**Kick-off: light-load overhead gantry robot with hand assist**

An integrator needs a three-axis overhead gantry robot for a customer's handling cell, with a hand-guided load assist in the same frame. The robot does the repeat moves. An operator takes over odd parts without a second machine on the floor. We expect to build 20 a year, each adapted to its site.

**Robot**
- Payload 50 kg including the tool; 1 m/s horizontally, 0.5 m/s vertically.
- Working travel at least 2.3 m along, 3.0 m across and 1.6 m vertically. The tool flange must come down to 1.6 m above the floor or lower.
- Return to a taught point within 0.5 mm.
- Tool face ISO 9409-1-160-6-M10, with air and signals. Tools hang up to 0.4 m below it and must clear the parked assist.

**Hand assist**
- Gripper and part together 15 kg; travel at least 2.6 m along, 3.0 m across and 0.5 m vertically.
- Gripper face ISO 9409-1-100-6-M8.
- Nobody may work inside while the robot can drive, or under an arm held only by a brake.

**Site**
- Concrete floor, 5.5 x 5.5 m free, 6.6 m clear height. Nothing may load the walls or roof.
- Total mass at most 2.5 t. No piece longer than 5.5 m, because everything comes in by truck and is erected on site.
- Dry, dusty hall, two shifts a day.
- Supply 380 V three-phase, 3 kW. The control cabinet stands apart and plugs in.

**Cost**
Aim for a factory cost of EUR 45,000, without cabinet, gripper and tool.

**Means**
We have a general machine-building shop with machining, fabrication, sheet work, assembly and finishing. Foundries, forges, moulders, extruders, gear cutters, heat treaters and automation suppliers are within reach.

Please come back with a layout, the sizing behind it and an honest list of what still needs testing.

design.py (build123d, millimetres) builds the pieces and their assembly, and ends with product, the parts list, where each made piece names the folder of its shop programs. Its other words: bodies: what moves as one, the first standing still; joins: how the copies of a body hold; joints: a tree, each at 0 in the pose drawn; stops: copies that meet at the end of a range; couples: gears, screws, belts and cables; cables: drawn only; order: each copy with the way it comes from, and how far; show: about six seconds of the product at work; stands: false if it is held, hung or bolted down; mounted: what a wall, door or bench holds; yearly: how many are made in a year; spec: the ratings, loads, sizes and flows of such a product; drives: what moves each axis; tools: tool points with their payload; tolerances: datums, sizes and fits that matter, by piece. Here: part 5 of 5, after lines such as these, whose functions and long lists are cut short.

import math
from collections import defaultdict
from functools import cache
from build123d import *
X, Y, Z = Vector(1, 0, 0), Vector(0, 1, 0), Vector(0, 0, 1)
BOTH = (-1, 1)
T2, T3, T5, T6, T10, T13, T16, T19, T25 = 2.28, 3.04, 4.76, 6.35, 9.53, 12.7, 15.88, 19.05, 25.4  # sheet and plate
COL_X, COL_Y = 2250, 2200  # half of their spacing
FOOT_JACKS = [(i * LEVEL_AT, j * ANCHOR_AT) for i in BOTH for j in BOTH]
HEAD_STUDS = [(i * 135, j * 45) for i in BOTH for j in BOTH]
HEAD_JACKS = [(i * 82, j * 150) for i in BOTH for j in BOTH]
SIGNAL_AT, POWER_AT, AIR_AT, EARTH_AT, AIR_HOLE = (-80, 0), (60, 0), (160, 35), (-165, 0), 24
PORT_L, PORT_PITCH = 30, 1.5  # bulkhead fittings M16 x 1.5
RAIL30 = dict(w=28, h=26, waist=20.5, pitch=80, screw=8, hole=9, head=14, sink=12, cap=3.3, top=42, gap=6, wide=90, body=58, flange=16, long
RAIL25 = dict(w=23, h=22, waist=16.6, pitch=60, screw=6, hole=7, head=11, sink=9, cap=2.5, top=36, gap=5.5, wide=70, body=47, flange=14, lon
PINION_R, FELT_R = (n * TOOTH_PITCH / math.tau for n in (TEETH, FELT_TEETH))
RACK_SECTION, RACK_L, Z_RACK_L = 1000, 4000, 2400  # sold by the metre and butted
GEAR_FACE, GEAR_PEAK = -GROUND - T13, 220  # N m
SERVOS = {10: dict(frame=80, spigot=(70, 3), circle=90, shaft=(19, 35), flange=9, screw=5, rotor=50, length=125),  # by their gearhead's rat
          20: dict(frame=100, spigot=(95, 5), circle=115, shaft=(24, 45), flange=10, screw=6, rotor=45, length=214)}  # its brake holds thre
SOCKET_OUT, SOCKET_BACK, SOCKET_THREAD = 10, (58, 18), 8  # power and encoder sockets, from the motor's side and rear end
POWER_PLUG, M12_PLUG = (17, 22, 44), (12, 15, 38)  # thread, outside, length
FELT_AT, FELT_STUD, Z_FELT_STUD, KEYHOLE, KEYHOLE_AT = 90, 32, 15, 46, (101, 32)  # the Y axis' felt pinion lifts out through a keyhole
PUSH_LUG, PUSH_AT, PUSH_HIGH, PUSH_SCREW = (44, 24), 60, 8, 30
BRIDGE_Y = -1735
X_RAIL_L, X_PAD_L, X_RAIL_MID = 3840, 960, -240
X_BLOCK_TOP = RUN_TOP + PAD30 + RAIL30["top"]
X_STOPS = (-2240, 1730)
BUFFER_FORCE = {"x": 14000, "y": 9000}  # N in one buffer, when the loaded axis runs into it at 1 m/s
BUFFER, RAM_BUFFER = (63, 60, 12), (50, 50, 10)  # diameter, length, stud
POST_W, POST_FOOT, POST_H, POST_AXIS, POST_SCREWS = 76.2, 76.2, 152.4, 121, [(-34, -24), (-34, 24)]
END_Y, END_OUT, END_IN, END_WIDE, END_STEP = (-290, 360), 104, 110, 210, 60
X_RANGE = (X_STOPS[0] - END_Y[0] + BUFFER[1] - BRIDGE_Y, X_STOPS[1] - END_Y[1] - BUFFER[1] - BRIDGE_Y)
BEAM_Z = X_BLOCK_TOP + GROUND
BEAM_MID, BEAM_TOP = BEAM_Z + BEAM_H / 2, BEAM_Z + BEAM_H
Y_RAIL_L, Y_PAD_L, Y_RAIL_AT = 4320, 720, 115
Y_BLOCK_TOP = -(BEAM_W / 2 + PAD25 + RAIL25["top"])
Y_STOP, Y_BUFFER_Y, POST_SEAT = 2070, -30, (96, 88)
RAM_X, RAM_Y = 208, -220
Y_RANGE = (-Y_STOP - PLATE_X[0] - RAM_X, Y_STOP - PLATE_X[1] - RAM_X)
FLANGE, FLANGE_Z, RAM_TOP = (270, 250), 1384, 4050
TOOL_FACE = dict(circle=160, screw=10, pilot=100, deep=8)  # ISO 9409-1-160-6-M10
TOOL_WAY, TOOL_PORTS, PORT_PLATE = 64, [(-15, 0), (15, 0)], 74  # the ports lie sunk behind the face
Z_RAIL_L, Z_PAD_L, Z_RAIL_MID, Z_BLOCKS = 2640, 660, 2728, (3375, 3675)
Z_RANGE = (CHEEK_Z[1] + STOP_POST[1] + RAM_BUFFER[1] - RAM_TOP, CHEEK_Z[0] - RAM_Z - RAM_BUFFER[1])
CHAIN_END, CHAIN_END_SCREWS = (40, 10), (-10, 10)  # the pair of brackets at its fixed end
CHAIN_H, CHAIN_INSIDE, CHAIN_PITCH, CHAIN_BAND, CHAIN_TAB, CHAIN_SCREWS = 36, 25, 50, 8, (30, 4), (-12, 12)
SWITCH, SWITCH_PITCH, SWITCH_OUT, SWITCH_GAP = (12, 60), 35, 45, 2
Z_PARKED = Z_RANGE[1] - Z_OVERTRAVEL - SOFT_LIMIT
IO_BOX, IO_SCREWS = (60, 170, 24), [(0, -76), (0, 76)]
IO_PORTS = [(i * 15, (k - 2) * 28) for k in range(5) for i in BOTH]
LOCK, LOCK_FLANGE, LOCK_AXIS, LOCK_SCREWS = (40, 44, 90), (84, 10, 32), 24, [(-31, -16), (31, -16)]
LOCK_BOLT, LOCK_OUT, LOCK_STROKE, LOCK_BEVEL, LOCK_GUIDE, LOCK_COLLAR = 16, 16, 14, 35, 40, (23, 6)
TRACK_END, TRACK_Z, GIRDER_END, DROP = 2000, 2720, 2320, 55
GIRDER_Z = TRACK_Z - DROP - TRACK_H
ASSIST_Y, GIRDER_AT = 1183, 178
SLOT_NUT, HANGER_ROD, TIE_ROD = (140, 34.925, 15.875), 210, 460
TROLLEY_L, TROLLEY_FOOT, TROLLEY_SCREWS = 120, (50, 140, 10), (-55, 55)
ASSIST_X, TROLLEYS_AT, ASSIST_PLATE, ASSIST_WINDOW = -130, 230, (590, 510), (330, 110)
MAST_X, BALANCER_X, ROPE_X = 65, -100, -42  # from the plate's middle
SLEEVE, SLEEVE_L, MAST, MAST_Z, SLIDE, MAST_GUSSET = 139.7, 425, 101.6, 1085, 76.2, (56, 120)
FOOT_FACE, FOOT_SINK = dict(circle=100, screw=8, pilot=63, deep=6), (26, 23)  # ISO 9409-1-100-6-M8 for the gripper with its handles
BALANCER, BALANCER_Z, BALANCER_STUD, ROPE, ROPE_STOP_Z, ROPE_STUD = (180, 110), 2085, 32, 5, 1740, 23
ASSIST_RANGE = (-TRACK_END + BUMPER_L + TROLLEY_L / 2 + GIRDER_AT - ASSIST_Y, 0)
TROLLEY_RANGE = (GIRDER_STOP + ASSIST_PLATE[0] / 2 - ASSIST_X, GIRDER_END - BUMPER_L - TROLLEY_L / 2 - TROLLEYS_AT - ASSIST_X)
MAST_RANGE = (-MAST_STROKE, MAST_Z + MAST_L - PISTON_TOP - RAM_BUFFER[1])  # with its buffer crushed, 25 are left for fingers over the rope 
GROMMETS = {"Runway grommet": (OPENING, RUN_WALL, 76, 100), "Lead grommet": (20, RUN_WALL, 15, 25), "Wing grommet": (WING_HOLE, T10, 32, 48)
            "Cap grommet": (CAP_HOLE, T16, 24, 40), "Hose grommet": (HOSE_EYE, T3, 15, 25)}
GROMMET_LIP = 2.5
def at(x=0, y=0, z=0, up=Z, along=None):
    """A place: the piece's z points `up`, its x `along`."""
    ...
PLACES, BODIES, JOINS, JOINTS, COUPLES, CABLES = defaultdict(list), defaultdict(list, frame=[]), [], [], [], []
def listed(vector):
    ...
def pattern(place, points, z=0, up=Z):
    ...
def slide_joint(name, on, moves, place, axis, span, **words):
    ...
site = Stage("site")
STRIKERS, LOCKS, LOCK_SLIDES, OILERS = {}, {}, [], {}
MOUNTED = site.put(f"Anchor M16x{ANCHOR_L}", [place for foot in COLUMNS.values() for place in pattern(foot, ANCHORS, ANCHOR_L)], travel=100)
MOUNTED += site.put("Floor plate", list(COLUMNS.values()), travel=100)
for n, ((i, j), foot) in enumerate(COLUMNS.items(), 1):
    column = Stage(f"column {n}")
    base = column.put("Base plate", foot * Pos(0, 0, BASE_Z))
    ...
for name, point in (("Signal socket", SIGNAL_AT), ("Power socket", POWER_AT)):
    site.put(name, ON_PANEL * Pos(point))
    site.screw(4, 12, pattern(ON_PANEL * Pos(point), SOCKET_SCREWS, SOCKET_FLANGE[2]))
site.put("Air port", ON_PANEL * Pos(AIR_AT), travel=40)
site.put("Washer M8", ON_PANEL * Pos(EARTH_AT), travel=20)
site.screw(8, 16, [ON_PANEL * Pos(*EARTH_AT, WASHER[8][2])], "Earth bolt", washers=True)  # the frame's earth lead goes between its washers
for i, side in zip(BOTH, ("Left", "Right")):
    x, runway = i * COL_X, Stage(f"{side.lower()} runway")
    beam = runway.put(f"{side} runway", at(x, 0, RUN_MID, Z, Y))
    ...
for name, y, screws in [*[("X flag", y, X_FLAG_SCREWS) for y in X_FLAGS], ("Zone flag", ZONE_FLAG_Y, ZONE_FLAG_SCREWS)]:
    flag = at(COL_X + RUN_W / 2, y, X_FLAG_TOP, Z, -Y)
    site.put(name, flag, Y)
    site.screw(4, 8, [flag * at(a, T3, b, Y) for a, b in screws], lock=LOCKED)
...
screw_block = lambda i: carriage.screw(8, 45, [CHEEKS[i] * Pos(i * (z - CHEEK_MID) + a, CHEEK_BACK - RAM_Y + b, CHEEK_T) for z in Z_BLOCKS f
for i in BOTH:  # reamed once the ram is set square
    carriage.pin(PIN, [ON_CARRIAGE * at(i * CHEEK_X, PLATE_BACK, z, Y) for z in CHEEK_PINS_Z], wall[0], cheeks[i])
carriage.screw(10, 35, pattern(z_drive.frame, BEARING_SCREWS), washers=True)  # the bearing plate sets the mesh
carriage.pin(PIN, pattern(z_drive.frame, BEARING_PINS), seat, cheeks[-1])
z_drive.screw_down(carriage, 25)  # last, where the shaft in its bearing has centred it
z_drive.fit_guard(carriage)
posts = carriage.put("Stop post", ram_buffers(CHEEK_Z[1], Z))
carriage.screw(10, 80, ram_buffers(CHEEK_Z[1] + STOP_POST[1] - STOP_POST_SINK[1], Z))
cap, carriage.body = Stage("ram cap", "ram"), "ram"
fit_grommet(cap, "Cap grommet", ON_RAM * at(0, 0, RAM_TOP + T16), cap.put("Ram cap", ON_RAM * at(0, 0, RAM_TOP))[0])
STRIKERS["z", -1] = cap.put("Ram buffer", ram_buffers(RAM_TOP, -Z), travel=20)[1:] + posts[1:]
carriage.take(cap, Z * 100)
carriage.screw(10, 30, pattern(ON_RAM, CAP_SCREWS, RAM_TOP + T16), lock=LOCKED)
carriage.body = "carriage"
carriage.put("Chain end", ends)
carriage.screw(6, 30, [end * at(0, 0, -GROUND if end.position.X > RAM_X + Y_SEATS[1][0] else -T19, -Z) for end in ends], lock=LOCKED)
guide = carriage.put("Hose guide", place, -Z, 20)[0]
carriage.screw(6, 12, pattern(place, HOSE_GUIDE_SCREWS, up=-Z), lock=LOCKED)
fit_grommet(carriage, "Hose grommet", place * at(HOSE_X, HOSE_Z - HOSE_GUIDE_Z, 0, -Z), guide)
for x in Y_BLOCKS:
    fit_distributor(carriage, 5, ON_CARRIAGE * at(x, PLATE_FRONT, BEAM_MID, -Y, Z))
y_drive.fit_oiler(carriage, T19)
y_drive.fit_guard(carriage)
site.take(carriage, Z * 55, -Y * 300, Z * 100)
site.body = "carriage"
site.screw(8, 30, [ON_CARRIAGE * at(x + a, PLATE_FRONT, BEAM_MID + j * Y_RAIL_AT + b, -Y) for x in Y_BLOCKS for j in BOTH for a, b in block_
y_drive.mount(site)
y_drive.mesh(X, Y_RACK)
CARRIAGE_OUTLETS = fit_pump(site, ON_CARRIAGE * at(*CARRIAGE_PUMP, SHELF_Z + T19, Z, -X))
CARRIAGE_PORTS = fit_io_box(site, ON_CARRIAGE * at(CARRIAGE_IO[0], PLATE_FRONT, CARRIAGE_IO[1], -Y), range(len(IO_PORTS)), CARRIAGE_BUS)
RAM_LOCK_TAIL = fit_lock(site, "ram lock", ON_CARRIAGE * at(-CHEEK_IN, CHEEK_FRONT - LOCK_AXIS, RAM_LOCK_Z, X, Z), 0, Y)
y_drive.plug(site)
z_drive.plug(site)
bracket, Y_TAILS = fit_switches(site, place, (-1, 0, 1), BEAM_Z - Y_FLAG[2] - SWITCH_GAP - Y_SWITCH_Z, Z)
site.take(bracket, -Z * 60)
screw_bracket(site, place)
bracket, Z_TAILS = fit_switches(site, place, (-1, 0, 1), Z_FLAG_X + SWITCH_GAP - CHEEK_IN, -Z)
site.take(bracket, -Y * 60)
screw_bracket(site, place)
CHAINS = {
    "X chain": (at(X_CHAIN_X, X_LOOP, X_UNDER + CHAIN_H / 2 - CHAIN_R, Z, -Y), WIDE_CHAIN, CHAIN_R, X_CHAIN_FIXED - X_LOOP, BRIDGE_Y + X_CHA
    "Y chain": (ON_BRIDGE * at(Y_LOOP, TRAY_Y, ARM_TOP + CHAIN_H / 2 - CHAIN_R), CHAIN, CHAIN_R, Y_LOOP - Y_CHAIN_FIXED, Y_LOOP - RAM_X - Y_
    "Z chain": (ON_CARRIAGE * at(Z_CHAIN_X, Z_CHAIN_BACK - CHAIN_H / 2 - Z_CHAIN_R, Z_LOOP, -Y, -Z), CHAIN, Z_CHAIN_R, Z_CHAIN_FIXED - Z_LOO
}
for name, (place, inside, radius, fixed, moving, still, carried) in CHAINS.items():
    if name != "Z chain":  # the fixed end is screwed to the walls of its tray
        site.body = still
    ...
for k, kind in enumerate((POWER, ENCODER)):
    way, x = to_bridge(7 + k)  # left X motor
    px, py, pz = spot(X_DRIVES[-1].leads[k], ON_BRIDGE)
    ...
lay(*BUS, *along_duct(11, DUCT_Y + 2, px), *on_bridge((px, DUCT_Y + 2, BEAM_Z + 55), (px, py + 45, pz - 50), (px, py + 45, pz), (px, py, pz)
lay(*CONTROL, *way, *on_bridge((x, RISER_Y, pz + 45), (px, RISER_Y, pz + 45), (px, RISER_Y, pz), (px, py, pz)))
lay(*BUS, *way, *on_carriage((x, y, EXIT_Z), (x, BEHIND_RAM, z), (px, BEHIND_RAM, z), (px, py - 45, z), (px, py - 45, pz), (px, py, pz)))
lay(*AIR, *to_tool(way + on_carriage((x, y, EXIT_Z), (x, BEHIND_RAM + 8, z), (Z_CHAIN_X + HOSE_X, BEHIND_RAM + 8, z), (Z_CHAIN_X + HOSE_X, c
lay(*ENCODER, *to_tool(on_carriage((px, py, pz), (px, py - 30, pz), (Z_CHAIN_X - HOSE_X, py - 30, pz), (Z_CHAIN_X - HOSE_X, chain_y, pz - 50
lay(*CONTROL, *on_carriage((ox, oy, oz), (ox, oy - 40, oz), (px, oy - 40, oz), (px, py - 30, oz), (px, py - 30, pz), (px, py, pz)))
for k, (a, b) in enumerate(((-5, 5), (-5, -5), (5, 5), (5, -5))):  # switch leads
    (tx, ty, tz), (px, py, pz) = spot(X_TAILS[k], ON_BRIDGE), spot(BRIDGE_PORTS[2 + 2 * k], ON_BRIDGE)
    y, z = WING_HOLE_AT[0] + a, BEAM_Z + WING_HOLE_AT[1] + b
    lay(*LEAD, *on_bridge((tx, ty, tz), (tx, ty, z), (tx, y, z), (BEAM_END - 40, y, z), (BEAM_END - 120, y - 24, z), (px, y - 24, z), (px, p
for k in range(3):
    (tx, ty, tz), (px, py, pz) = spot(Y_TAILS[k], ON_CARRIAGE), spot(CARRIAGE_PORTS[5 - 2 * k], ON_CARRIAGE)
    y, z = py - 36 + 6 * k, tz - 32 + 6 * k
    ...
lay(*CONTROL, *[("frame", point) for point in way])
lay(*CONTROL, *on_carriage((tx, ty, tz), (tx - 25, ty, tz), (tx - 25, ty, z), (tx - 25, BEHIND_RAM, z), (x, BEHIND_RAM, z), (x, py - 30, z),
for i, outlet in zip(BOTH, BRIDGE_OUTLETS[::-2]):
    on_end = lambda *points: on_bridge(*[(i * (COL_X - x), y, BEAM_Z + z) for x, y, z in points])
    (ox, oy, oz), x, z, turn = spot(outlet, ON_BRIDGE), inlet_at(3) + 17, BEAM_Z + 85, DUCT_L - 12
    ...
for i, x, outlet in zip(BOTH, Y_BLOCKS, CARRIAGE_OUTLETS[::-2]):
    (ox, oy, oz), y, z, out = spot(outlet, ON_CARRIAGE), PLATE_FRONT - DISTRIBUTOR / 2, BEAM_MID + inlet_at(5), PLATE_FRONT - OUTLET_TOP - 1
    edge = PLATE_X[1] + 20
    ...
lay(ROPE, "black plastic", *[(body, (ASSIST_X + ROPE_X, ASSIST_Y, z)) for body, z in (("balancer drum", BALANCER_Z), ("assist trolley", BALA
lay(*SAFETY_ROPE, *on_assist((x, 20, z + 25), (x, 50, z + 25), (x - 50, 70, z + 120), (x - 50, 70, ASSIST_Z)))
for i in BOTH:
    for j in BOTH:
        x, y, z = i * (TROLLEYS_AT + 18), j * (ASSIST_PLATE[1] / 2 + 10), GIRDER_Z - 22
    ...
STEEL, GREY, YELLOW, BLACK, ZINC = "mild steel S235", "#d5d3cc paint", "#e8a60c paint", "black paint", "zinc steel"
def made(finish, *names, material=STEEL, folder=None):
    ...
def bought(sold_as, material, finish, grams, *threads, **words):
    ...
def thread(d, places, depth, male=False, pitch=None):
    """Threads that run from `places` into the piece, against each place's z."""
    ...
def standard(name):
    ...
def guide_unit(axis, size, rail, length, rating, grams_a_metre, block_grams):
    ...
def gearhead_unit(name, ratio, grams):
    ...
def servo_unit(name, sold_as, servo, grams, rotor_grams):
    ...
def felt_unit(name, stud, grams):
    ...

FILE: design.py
def plug_unit(sold_as, plug, grams):
    return bought(sold_as, "PA6", "black plastic", grams, thread(plug[0], [at(up=-Z)], SOCKET_THREAD + 1, pitch=1))


def chain_unit(name):
    _, inside, radius, fixed, moving, *_ = CHAINS[name]
    length = fixed + moving + math.pi * radius
    return bought(f"energy chain {CHAIN_INSIDE} x {inside}, R{radius}, {round(length / CHAIN_PITCH)} links, with end brackets and strain-relief combs", "PA6-GF30", "black plastic", round(length * (0.55 + inside / 200)))


def drive_rating(joint, drives, newton_metres, speed, **words):
    """A motor gives three times its rated torque, unless its drive limits it to the gearhead's peak."""
    force = lambda torque: round(len(drives) * torque * 0.95 / PINION_R * 1000, -1)  # 95% through gearhead and mesh
    rated = newton_metres * drives[0].ratio
    return {"joint": joint, "by": drives[0].motor, "rated": force(rated), "peak": force(min(3 * rated, GEAR_PEAK)), "speed": speed, **words}


AXES = [  # ranges run from buffer to buffer; the assist is pushed by hand along level tracks
    slide_joint("x", "frame", "bridge", (-COL_X, BRIDGE_Y, X_BLOCK_TOP), Y, X_RANGE),
    slide_joint("y", "bridge", "carriage", (RAM_X, BRIDGE_Y + Y_BLOCK_TOP, BEAM_MID), X, Y_RANGE),
    slide_joint("z", "carriage", "ram", (RAM_X, BRIDGE_Y + RAM_Y, sum(Z_BLOCKS) / 2), Z, Z_RANGE),
    slide_joint("assist bridge", "frame", "assist bridge", (-COL_X, ASSIST_Y, TRACK_Z), Y, ASSIST_RANGE, after={"z": Z_PARKED, "ram lock": LOCK_STROKE, "parking lock": -LOCK_STROKE}),
    slide_joint("assist trolley", "assist bridge", "assist trolley", (ASSIST_X, ASSIST_Y, GIRDER_Z), X, TROLLEY_RANGE),
    slide_joint("mast", "assist trolley", "mast", (ASSIST_X + MAST_X, ASSIST_Y, MAST_Z), Z, MAST_RANGE),
    *LOCK_SLIDES,
]
BALANCER_UNIT = "spring balancer 22 to 30 kg, 2 m of rope, with drum lock and fall brake"
LOCK_UNIT = "safety locking unit 24 V 6 W, bolt 16 applied by spring and released by solenoid, 5 kN, two monitored outputs that are on only while it is locked in its catch"
PUMP_UNIT, BEARING_UNIT = "oil pump 24 V 20 W, 1 l tank, two outlets", "ball bearing 6907 2RS, 35 x 55 x 10"
PIECES = {
    **made(GREY, "Floor plate", "Base plate", "Column", "Cable column", "Head plate", "Base gusset", "Head gusset", "Tie pad", "Left runway", "Right runway", "Runway foot",
           "Runway end plate", "X rail pad", "X rack bar", "Stop seat", "Stop foot", "Stop upright", "Stop rib", "Trough arm", "Chain trough", "Top tie", "Tie cap", "Top tie plate",
           "Top tie rib", "Side tie", "Side tie plate", "Side tie rib", "Hanger floor", "Hanger side", "Girder spacer", "Assist plate", "Mast sleeve", "Mast gusset", "Sleeve floor",
           "Mast tube", "Mast flange", "Mast slide", "Slide collar", "Slide top", "Slide bottom", "Rope arm", "Z chain bracket", "Hose guide", "Socket plate", "Bolt sleeve",
           "Track stop", "Buffer tab", "Striker pad"),
    **made(YELLOW, "Bridge beam", "Left end carriage", "Right end carriage", "Beam end plate", "X chain arm", "Y rail pad", "Y rack ledge", "Post seat", "Pump seat", "Duct bracket", "Cable duct", "Tray bracket",
           "Chain tray", "Ram tube", "Port plate", "Tool flange", "Ram plug", "Ram gusset", "Z rail pad", "Z rack pad", "Short rack pad", "Catch seat"),
    **made(BLACK, "Carriage plate", "Drive shelf", "Striker rib", "Y chain arm", "Ram cap", "Pinion guard", "Buffer post", "Post rib"),
    **made(YELLOW, "X push lug", folder="push_lug"),
    **made(BLACK, "Y push lug", folder="push_lug"),
    **made("blackened steel", "Left cheek", "Right cheek", "Drive plate", "Bearing plate", "End washer"),
    **made(ZINC, "X flag", "Y flag", "Z flag", "Zone flag", "Switch bracket", "Park striker", "Catch bar", "Stop post", "Flange stop", "Slot nut"),
    **made("ground steel", "Pinion", material="alloy steel 42CrMo4"),
    **made("bright steel", "Z shaft", material="alloy steel 42CrMo4"),
    **made("aluminium", "Assist track", "Assist girder", material="aluminium 6063-T6"),
    **made("anodised aluminium", "Mast foot", material="aluminium 6061-T6"),
    **made("white plastic", "Mast guide", "Mast piston", material="acetal (POM)"),
    **guide_unit("X", 30, RAIL30, X_RAIL_L, 38.7, 4470, 1090),
    **guide_unit("Y", 25, RAIL25, Y_RAIL_L, 26.5, 3210, 590),
    **guide_unit("Z", 25, RAIL25, Z_RAIL_L, 26.5, 3210, 590),
    **gearhead_unit("Gearhead", 10, 2500),
    **gearhead_unit("Z gearhead", 20, 3700),
    **servo_unit("Servo", "AC servo motor 400 V 750 W, 2.39 N m, 3000 rpm, 80 frame, high inertia 2.9 kg cm2, 23-bit multi-turn absolute encoder", SERVOS[10], 2100, 1100),
    **servo_unit("Brake servo", "AC servo motor 400 V 1200 W, 3.82 N m, 3000 rpm, 100 frame, 23-bit multi-turn absolute encoder, spring-applied brake 24 V 8 N m", SERVOS[20], 5000, 1400),
    **{name: chain_unit(name) for name in CHAINS},
    **{name: bought(f"helical rack, module 2, 24 x 24, right hand, hardened and ground, {length} long in lengths of {RACK_SECTION}", "steel C45", "blackened steel", 4 * length)
       for name, length in (("Rack", RACK_L), ("Z rack", Z_RACK_L))},
    "Chain end": bought("end bracket for energy chain", "aluminium", "black paint", 35, thread(6, [at(x, CHAIN_END[1] / 2, CHAIN_H / 2 + 4, Y) for x in CHAIN_END_SCREWS], CHAIN_END[1]), thread(6, [at(up=-Z)], 14)),
    **{f"Rail cap M{rail['screw']}": bought(f"plastic cap for a profile rail's M{rail['screw']} counterbore", "acetal (POM)", "#2f8f5b plastic", grams) for rail, grams in ((RAIL30, 0.7), (RAIL25, 0.3))},
    **{f"Oil distributor {count}": bought(f"oil metering distributor, {count} outlets, with push-in fittings for 4 mm tube", "aluminium", "satin aluminium", 25 * count + 30) for count in (3, 5)},
    "Socket cap": plug_unit("sealing cap for an M12 socket", M12_PLUG, 2),
    "Key": bought("parallel key DIN6885 A 6 x 6 x 28, steel C45", "steel C45", "bright steel", 7.55),
    "Coupling": bought("rigid clamp coupling 22 x 40 x 66 with keyway, 250 N m", "steel", "blackened steel", 440),
    "Bearing outer ring": bought(BEARING_UNIT, "bearing steel", "ground steel", 42),
    "Bearing inner ring": bought(BEARING_UNIT, "bearing steel", "ground steel", 33),
    **felt_unit("Felt", FELT_STUD, 75),
    **felt_unit("Z felt", Z_FELT_STUD, 65),
    "Buffer": bought("polyurethane buffer 63 x 60, M12 stud", "TPU", "#c0281e plastic", 170, thread(12, [Pos()], 15, True)),
    "Ram buffer": bought("polyurethane buffer 50 x 50, M10 stud", "TPU", "#c0281e plastic", 95, thread(10, [Pos()], 15, True)),
    "Track buffer": bought("polyurethane buffer 40 x 32, M8 stud", "TPU", "black plastic", 45, thread(8, [Pos()], 15, True)),
    "Lock": bought(LOCK_UNIT, "aluminium", "dark grey paint", 620, thread(12, [at(0, 0, -LOCK[2] - SOCKET_THREAD, -Z)], SOCKET_THREAD, True, 1)),
    "Lock bolt": bought(LOCK_UNIT, "steel", "bright steel", 105),
    "Zone switch": bought("fail-safe inductive switch M12, 24 V, two monitored outputs that are on only while it is clear of its flag, 4 mm", "brass", "nickel", 30, thread(12, [Pos()], SWITCH[1] - 8, True, 1)),
    "Proximity switch": bought("inductive proximity switch M12, 24 V, PNP, normally closed, 4 mm", "brass", "nickel", 30, thread(12, [Pos()], SWITCH[1] - 8, True, 1)),
    "Switch nut": {"bought": "ISO4035 M12x1", "finish": "nickel"},
    "IO box": bought("safety fieldbus I/O box 24 V 4 A, two-channel inputs, IP67, ten M12 sockets", "PA6-GF30", "dark grey plastic", 330, thread(12, pattern(Pos(), IO_PORTS, IO_BOX[2] + SOCKET_THREAD), SOCKET_THREAD, True, 1)),
    "Power plug": plug_unit("motor plug M17, keyed, 7 poles, 630 V 14 A", POWER_PLUG, 55),
    "M12 plug": plug_unit("plug M12, keyed, 30 V 2 A", M12_PLUG, 16),
    "Bus plug": plug_unit("plug M12, keyed, 5 poles, 60 V 4 A", M12_PLUG, 16),
    "Power socket": bought("heavy-duty connector, size 16B, bulkhead housing with pin insert, 16 poles and earth, 500 V 16 A, IP65", "aluminium", "grey paint", 240),
    "Signal socket": bought("heavy-duty connector, size 16B, bulkhead housing with pin insert, 72 poles and earth, 250 V 10 A, IP65", "aluminium", "grey paint", 240),
    **{name: bought(f"push-in cable grommet, hole {hole}, bore {bore}, wall {wall:.0f}", "rubber EPDM", "black rubber", round(0.001 * (hole ** 2 - bore ** 2) * (wall + 4 * GROMMET_LIP), 1))
       for name, (hole, wall, bore, _) in GROMMETS.items()},
    "Air port": bought("bulkhead air coupling M16 x 1.5 for 8 mm tube, 10 bar", "brass", "nickel", 45, thread(16, [Pos()], T16, True, PORT_PITCH)),
    "Tool socket": bought("bulkhead socket M12 in an M16 x 1.5 body, 8 poles, 30 V 2 A", "brass", "nickel", 45, thread(16, [Pos()], T16, True, PORT_PITCH)),
    "Oil tank": bought(PUMP_UNIT, "PC", "#b9822e plastic", 1300),
    "Oil pump": bought(PUMP_UNIT, "ABS", "white plastic", 1200),
    "Trolley": bought("four-wheel trolley for crane profile, 250 kg, with counter-rollers and guide rollers", "steel", "dark grey paint", 1500),
    "Floating trolley": bought("four-wheel trolley for crane profile, 250 kg, with counter-rollers", "steel", "dark grey paint", 1450),
    "End cap": bought("end cap with rubber bumper for crane profile", "PA6", "black plastic", 350),
    "Festoon trolley": bought("festoon trolley for crane profile, with cable saddle", "PA6", "#e8b90c plastic", 190),
    "Balancer": bought(BALANCER_UNIT, "aluminium", "#e8860c paint", 4500, thread(12, [Pos(0, 0, BALANCER_STUD)], BALANCER_STUD - 8, True)),
    "Balancer drum": bought(BALANCER_UNIT, "steel", "bright steel", 4500),
    "Rope end": bought(BALANCER_UNIT, "steel", "black plastic", 450, thread(8, [Pos()], ROPE_STUD, True)),
}
PIECES.update({name: standard(name) for name in PLACES if name not in PIECES})
PIECES[f"Rod M16x{HANGER_ROD}"]["material"] = "alloy steel 42CrMo4"  # class 10.9: the hanger rods take the blows on the assist's end stops in bending
PIECES["Base plate"]["threads"] = thread(16, pattern(Pos(), FOOT_JACKS, T25), T25)
PIECES["Head plate"]["threads"] = thread(16, pattern(Pos(), HEAD_STUDS, T19), T19) + thread(12, pattern(Pos(), HEAD_JACKS, T19), T19)
PIECES["Slot nut"]["threads"] = thread(16, [Pos()], SLOT_NUT[2]) + thread(12, [Pos(x, 0) for x in TROLLEY_SCREWS], SLOT_NUT[2])
PIECES["Socket plate"]["threads"] = thread(16, [Pos(*AIR_AT, T16)], T16, pitch=PORT_PITCH)
PIECES["Port plate"]["threads"] = thread(16, pattern(Pos(), TOOL_PORTS, T10), T10, pitch=PORT_PITCH)
PIECES["X push lug"]["threads"] = PIECES["Y push lug"]["threads"] = thread(8, [Pos(0, PUSH_HIGH - PUSH_LUG[1] / 2, T13)], T13)

product = {
    "name": "Light-load overhead gantry robot",
    "yearly": 20,
    "pieces": PIECES,
    "bodies": dict(BODIES),
    "joins": JOINS,
    "joints": AXES + JOINTS,
    "stops": [{"joint": joint["name"], "at": joint["range"][k], "between": STRIKERS[joint["name"], end]} for joint in AXES for k, end in enumerate(BOTH)],
    "couples": COUPLES,
    "drives": [drive_rating("x", [X_DRIVES[-1], X_DRIVES[1]], 2.39, 1000),
               drive_rating("y", [y_drive], 2.39, 1000),
               drive_rating("z", [z_drive], 3.82, 500, brake=True),
               *[{"joint": name, "by": pair, "rated": 20, "peak": 40, "speed": 100} for name, pair in LOCKS.items()]],
    "tools": [{"on": TOOL_FLANGE[0], "at": [RAM_X, BRIDGE_Y + RAM_Y, FLANGE_Z], "payload_kg": 50}],

    # The cabinet stands apart and plugs into the two sockets on the rear left column; the frame has its own earth bolt beside them, and
    # each motor its earth core. The stop buttons open the cabinet's safety relay, which stops the drives under power, closes the brake
    # and then takes their torque away. The controller does the same when an overtravel switch trips, and when the gate of the cell's fence opens.
    # The fence belongs to the site and is left out
    # The safety controller lets the drives run only while the parking lock reports locked. It releases that lock, and the gate, only while the
    # ram lock reports locked, and it stops X at the zone flag unless the ram lock does. A dead lock stays locked; a cut lead reads as not locked.
    # Before it releases the parking lock or the gate, it sets the ram down on the lock's bolt at 5 mm/s and closes the brake, so that no play is left to fall through.
    # It lifts the ram off the bolt before it draws it. Downward over the bolt's level the Z drive keeps to that speed and to upward torque, whatever the lock reports.
    #   380 V three-phase, 3 kW, 10 A breaker   four servo drives in the cabinet
    #   24 V, 10 A supply in the cabinet        brake 1 A, bridge's I/O box 0.2 A, its pump 0.9 A, parking lock 0.3 A, a 2 A fuse each; carriage's I/O box 2.1 A, 4 A fuse
    #   5 V from each drive                     its encoder, 0.15 A
    #   left and right X motors, 2.6 A, 7.8 A peak   drives 1 and 2; 4 x 1 mm2 with earth, and an encoder cable each, through the X chain
    #   Y motor, 2.6 A, 7.8 A peak                   drive 3; the same, through the X and Y chains
    #   Z motor, 4.4 A, 12.7 A peak, and its brake   drive 4 and its brake output; 4 x 1 + 2 x 0.5 mm2, and an encoder cable, through the X and Y chains
    #   three X switches, zone switch                inputs of the bridge's I/O box; its bus and 24 V cable, a screened pair + 2 x 0.75 mm2, through the X chain
    #   bridge's oil pump                            a relay output in the cabinet; 3 x 0.5 mm2 through the X chain
    #   three Y and three Z switches, second pump    the carriage's I/O box; the same bus and 24 V cable, through the X and Y chains
    #   ram lock, solenoid and two channels          a safe output and input pair of the carriage's I/O box
    #   parking lock, solenoid and two channels      the safety controller in the cabinet; through the left runway and down the column
    #   tool signals and air                         from the carriage's box and from the column's 6 bar port, through the Z chain and the ram to the flange
    "cables": CABLES,
    "order": site.steps,
    "show": [{"move": {"z": 450}, "seconds": 1.4}, {"move": {"x": 1300, "y": -1850}, "seconds": 2.8}, {"move": {"z": 0}, "seconds": 1.4},
             {"move": {"z": 400, "assist trolley": 500, "balancer drum": 300}, "seconds": 1.2}],
    "stands": False,
    "mounted": MOUNTED,
    "tolerances": {"together": [["Carriage plate", "Left cheek"], ["Carriage plate", "Right cheek"], ["Bearing plate", "Left cheek"]]},  # their dowels are reamed at assembly
    "spec": {"grams": 1970000,
             "volts": 380, "watts": 3000,
             "mates": [[TOOL_FLANGE[0], f"PCD {TOOL_FACE['circle']}"], ["Mast foot-1", f"PCD {FOOT_FACE['circle']}"]],
             "loads": [{"on": STRIKERS["x", -1][1], "newtons": BUFFER_FORCE["x"], "way": [0, -1, 0], "at": listed((COL_X, X_STOPS[0], BEAM_Z + POST_AXIS))},
                       {"on": "Buffer post-4", "newtons": BUFFER_FORCE["x"], "way": [0, 1, 0], "at": listed((COL_X, BRIDGE_Y + END_Y[0], BEAM_Z + POST_AXIS))},
                       {"on": "Buffer post-6", "newtons": BUFFER_FORCE["y"], "way": [1, 0, 0], "at": listed((Y_STOP + BUFFER[1], BRIDGE_Y + Y_BUFFER_Y, BEAM_TOP + T13 + POST_AXIS))}]},
}
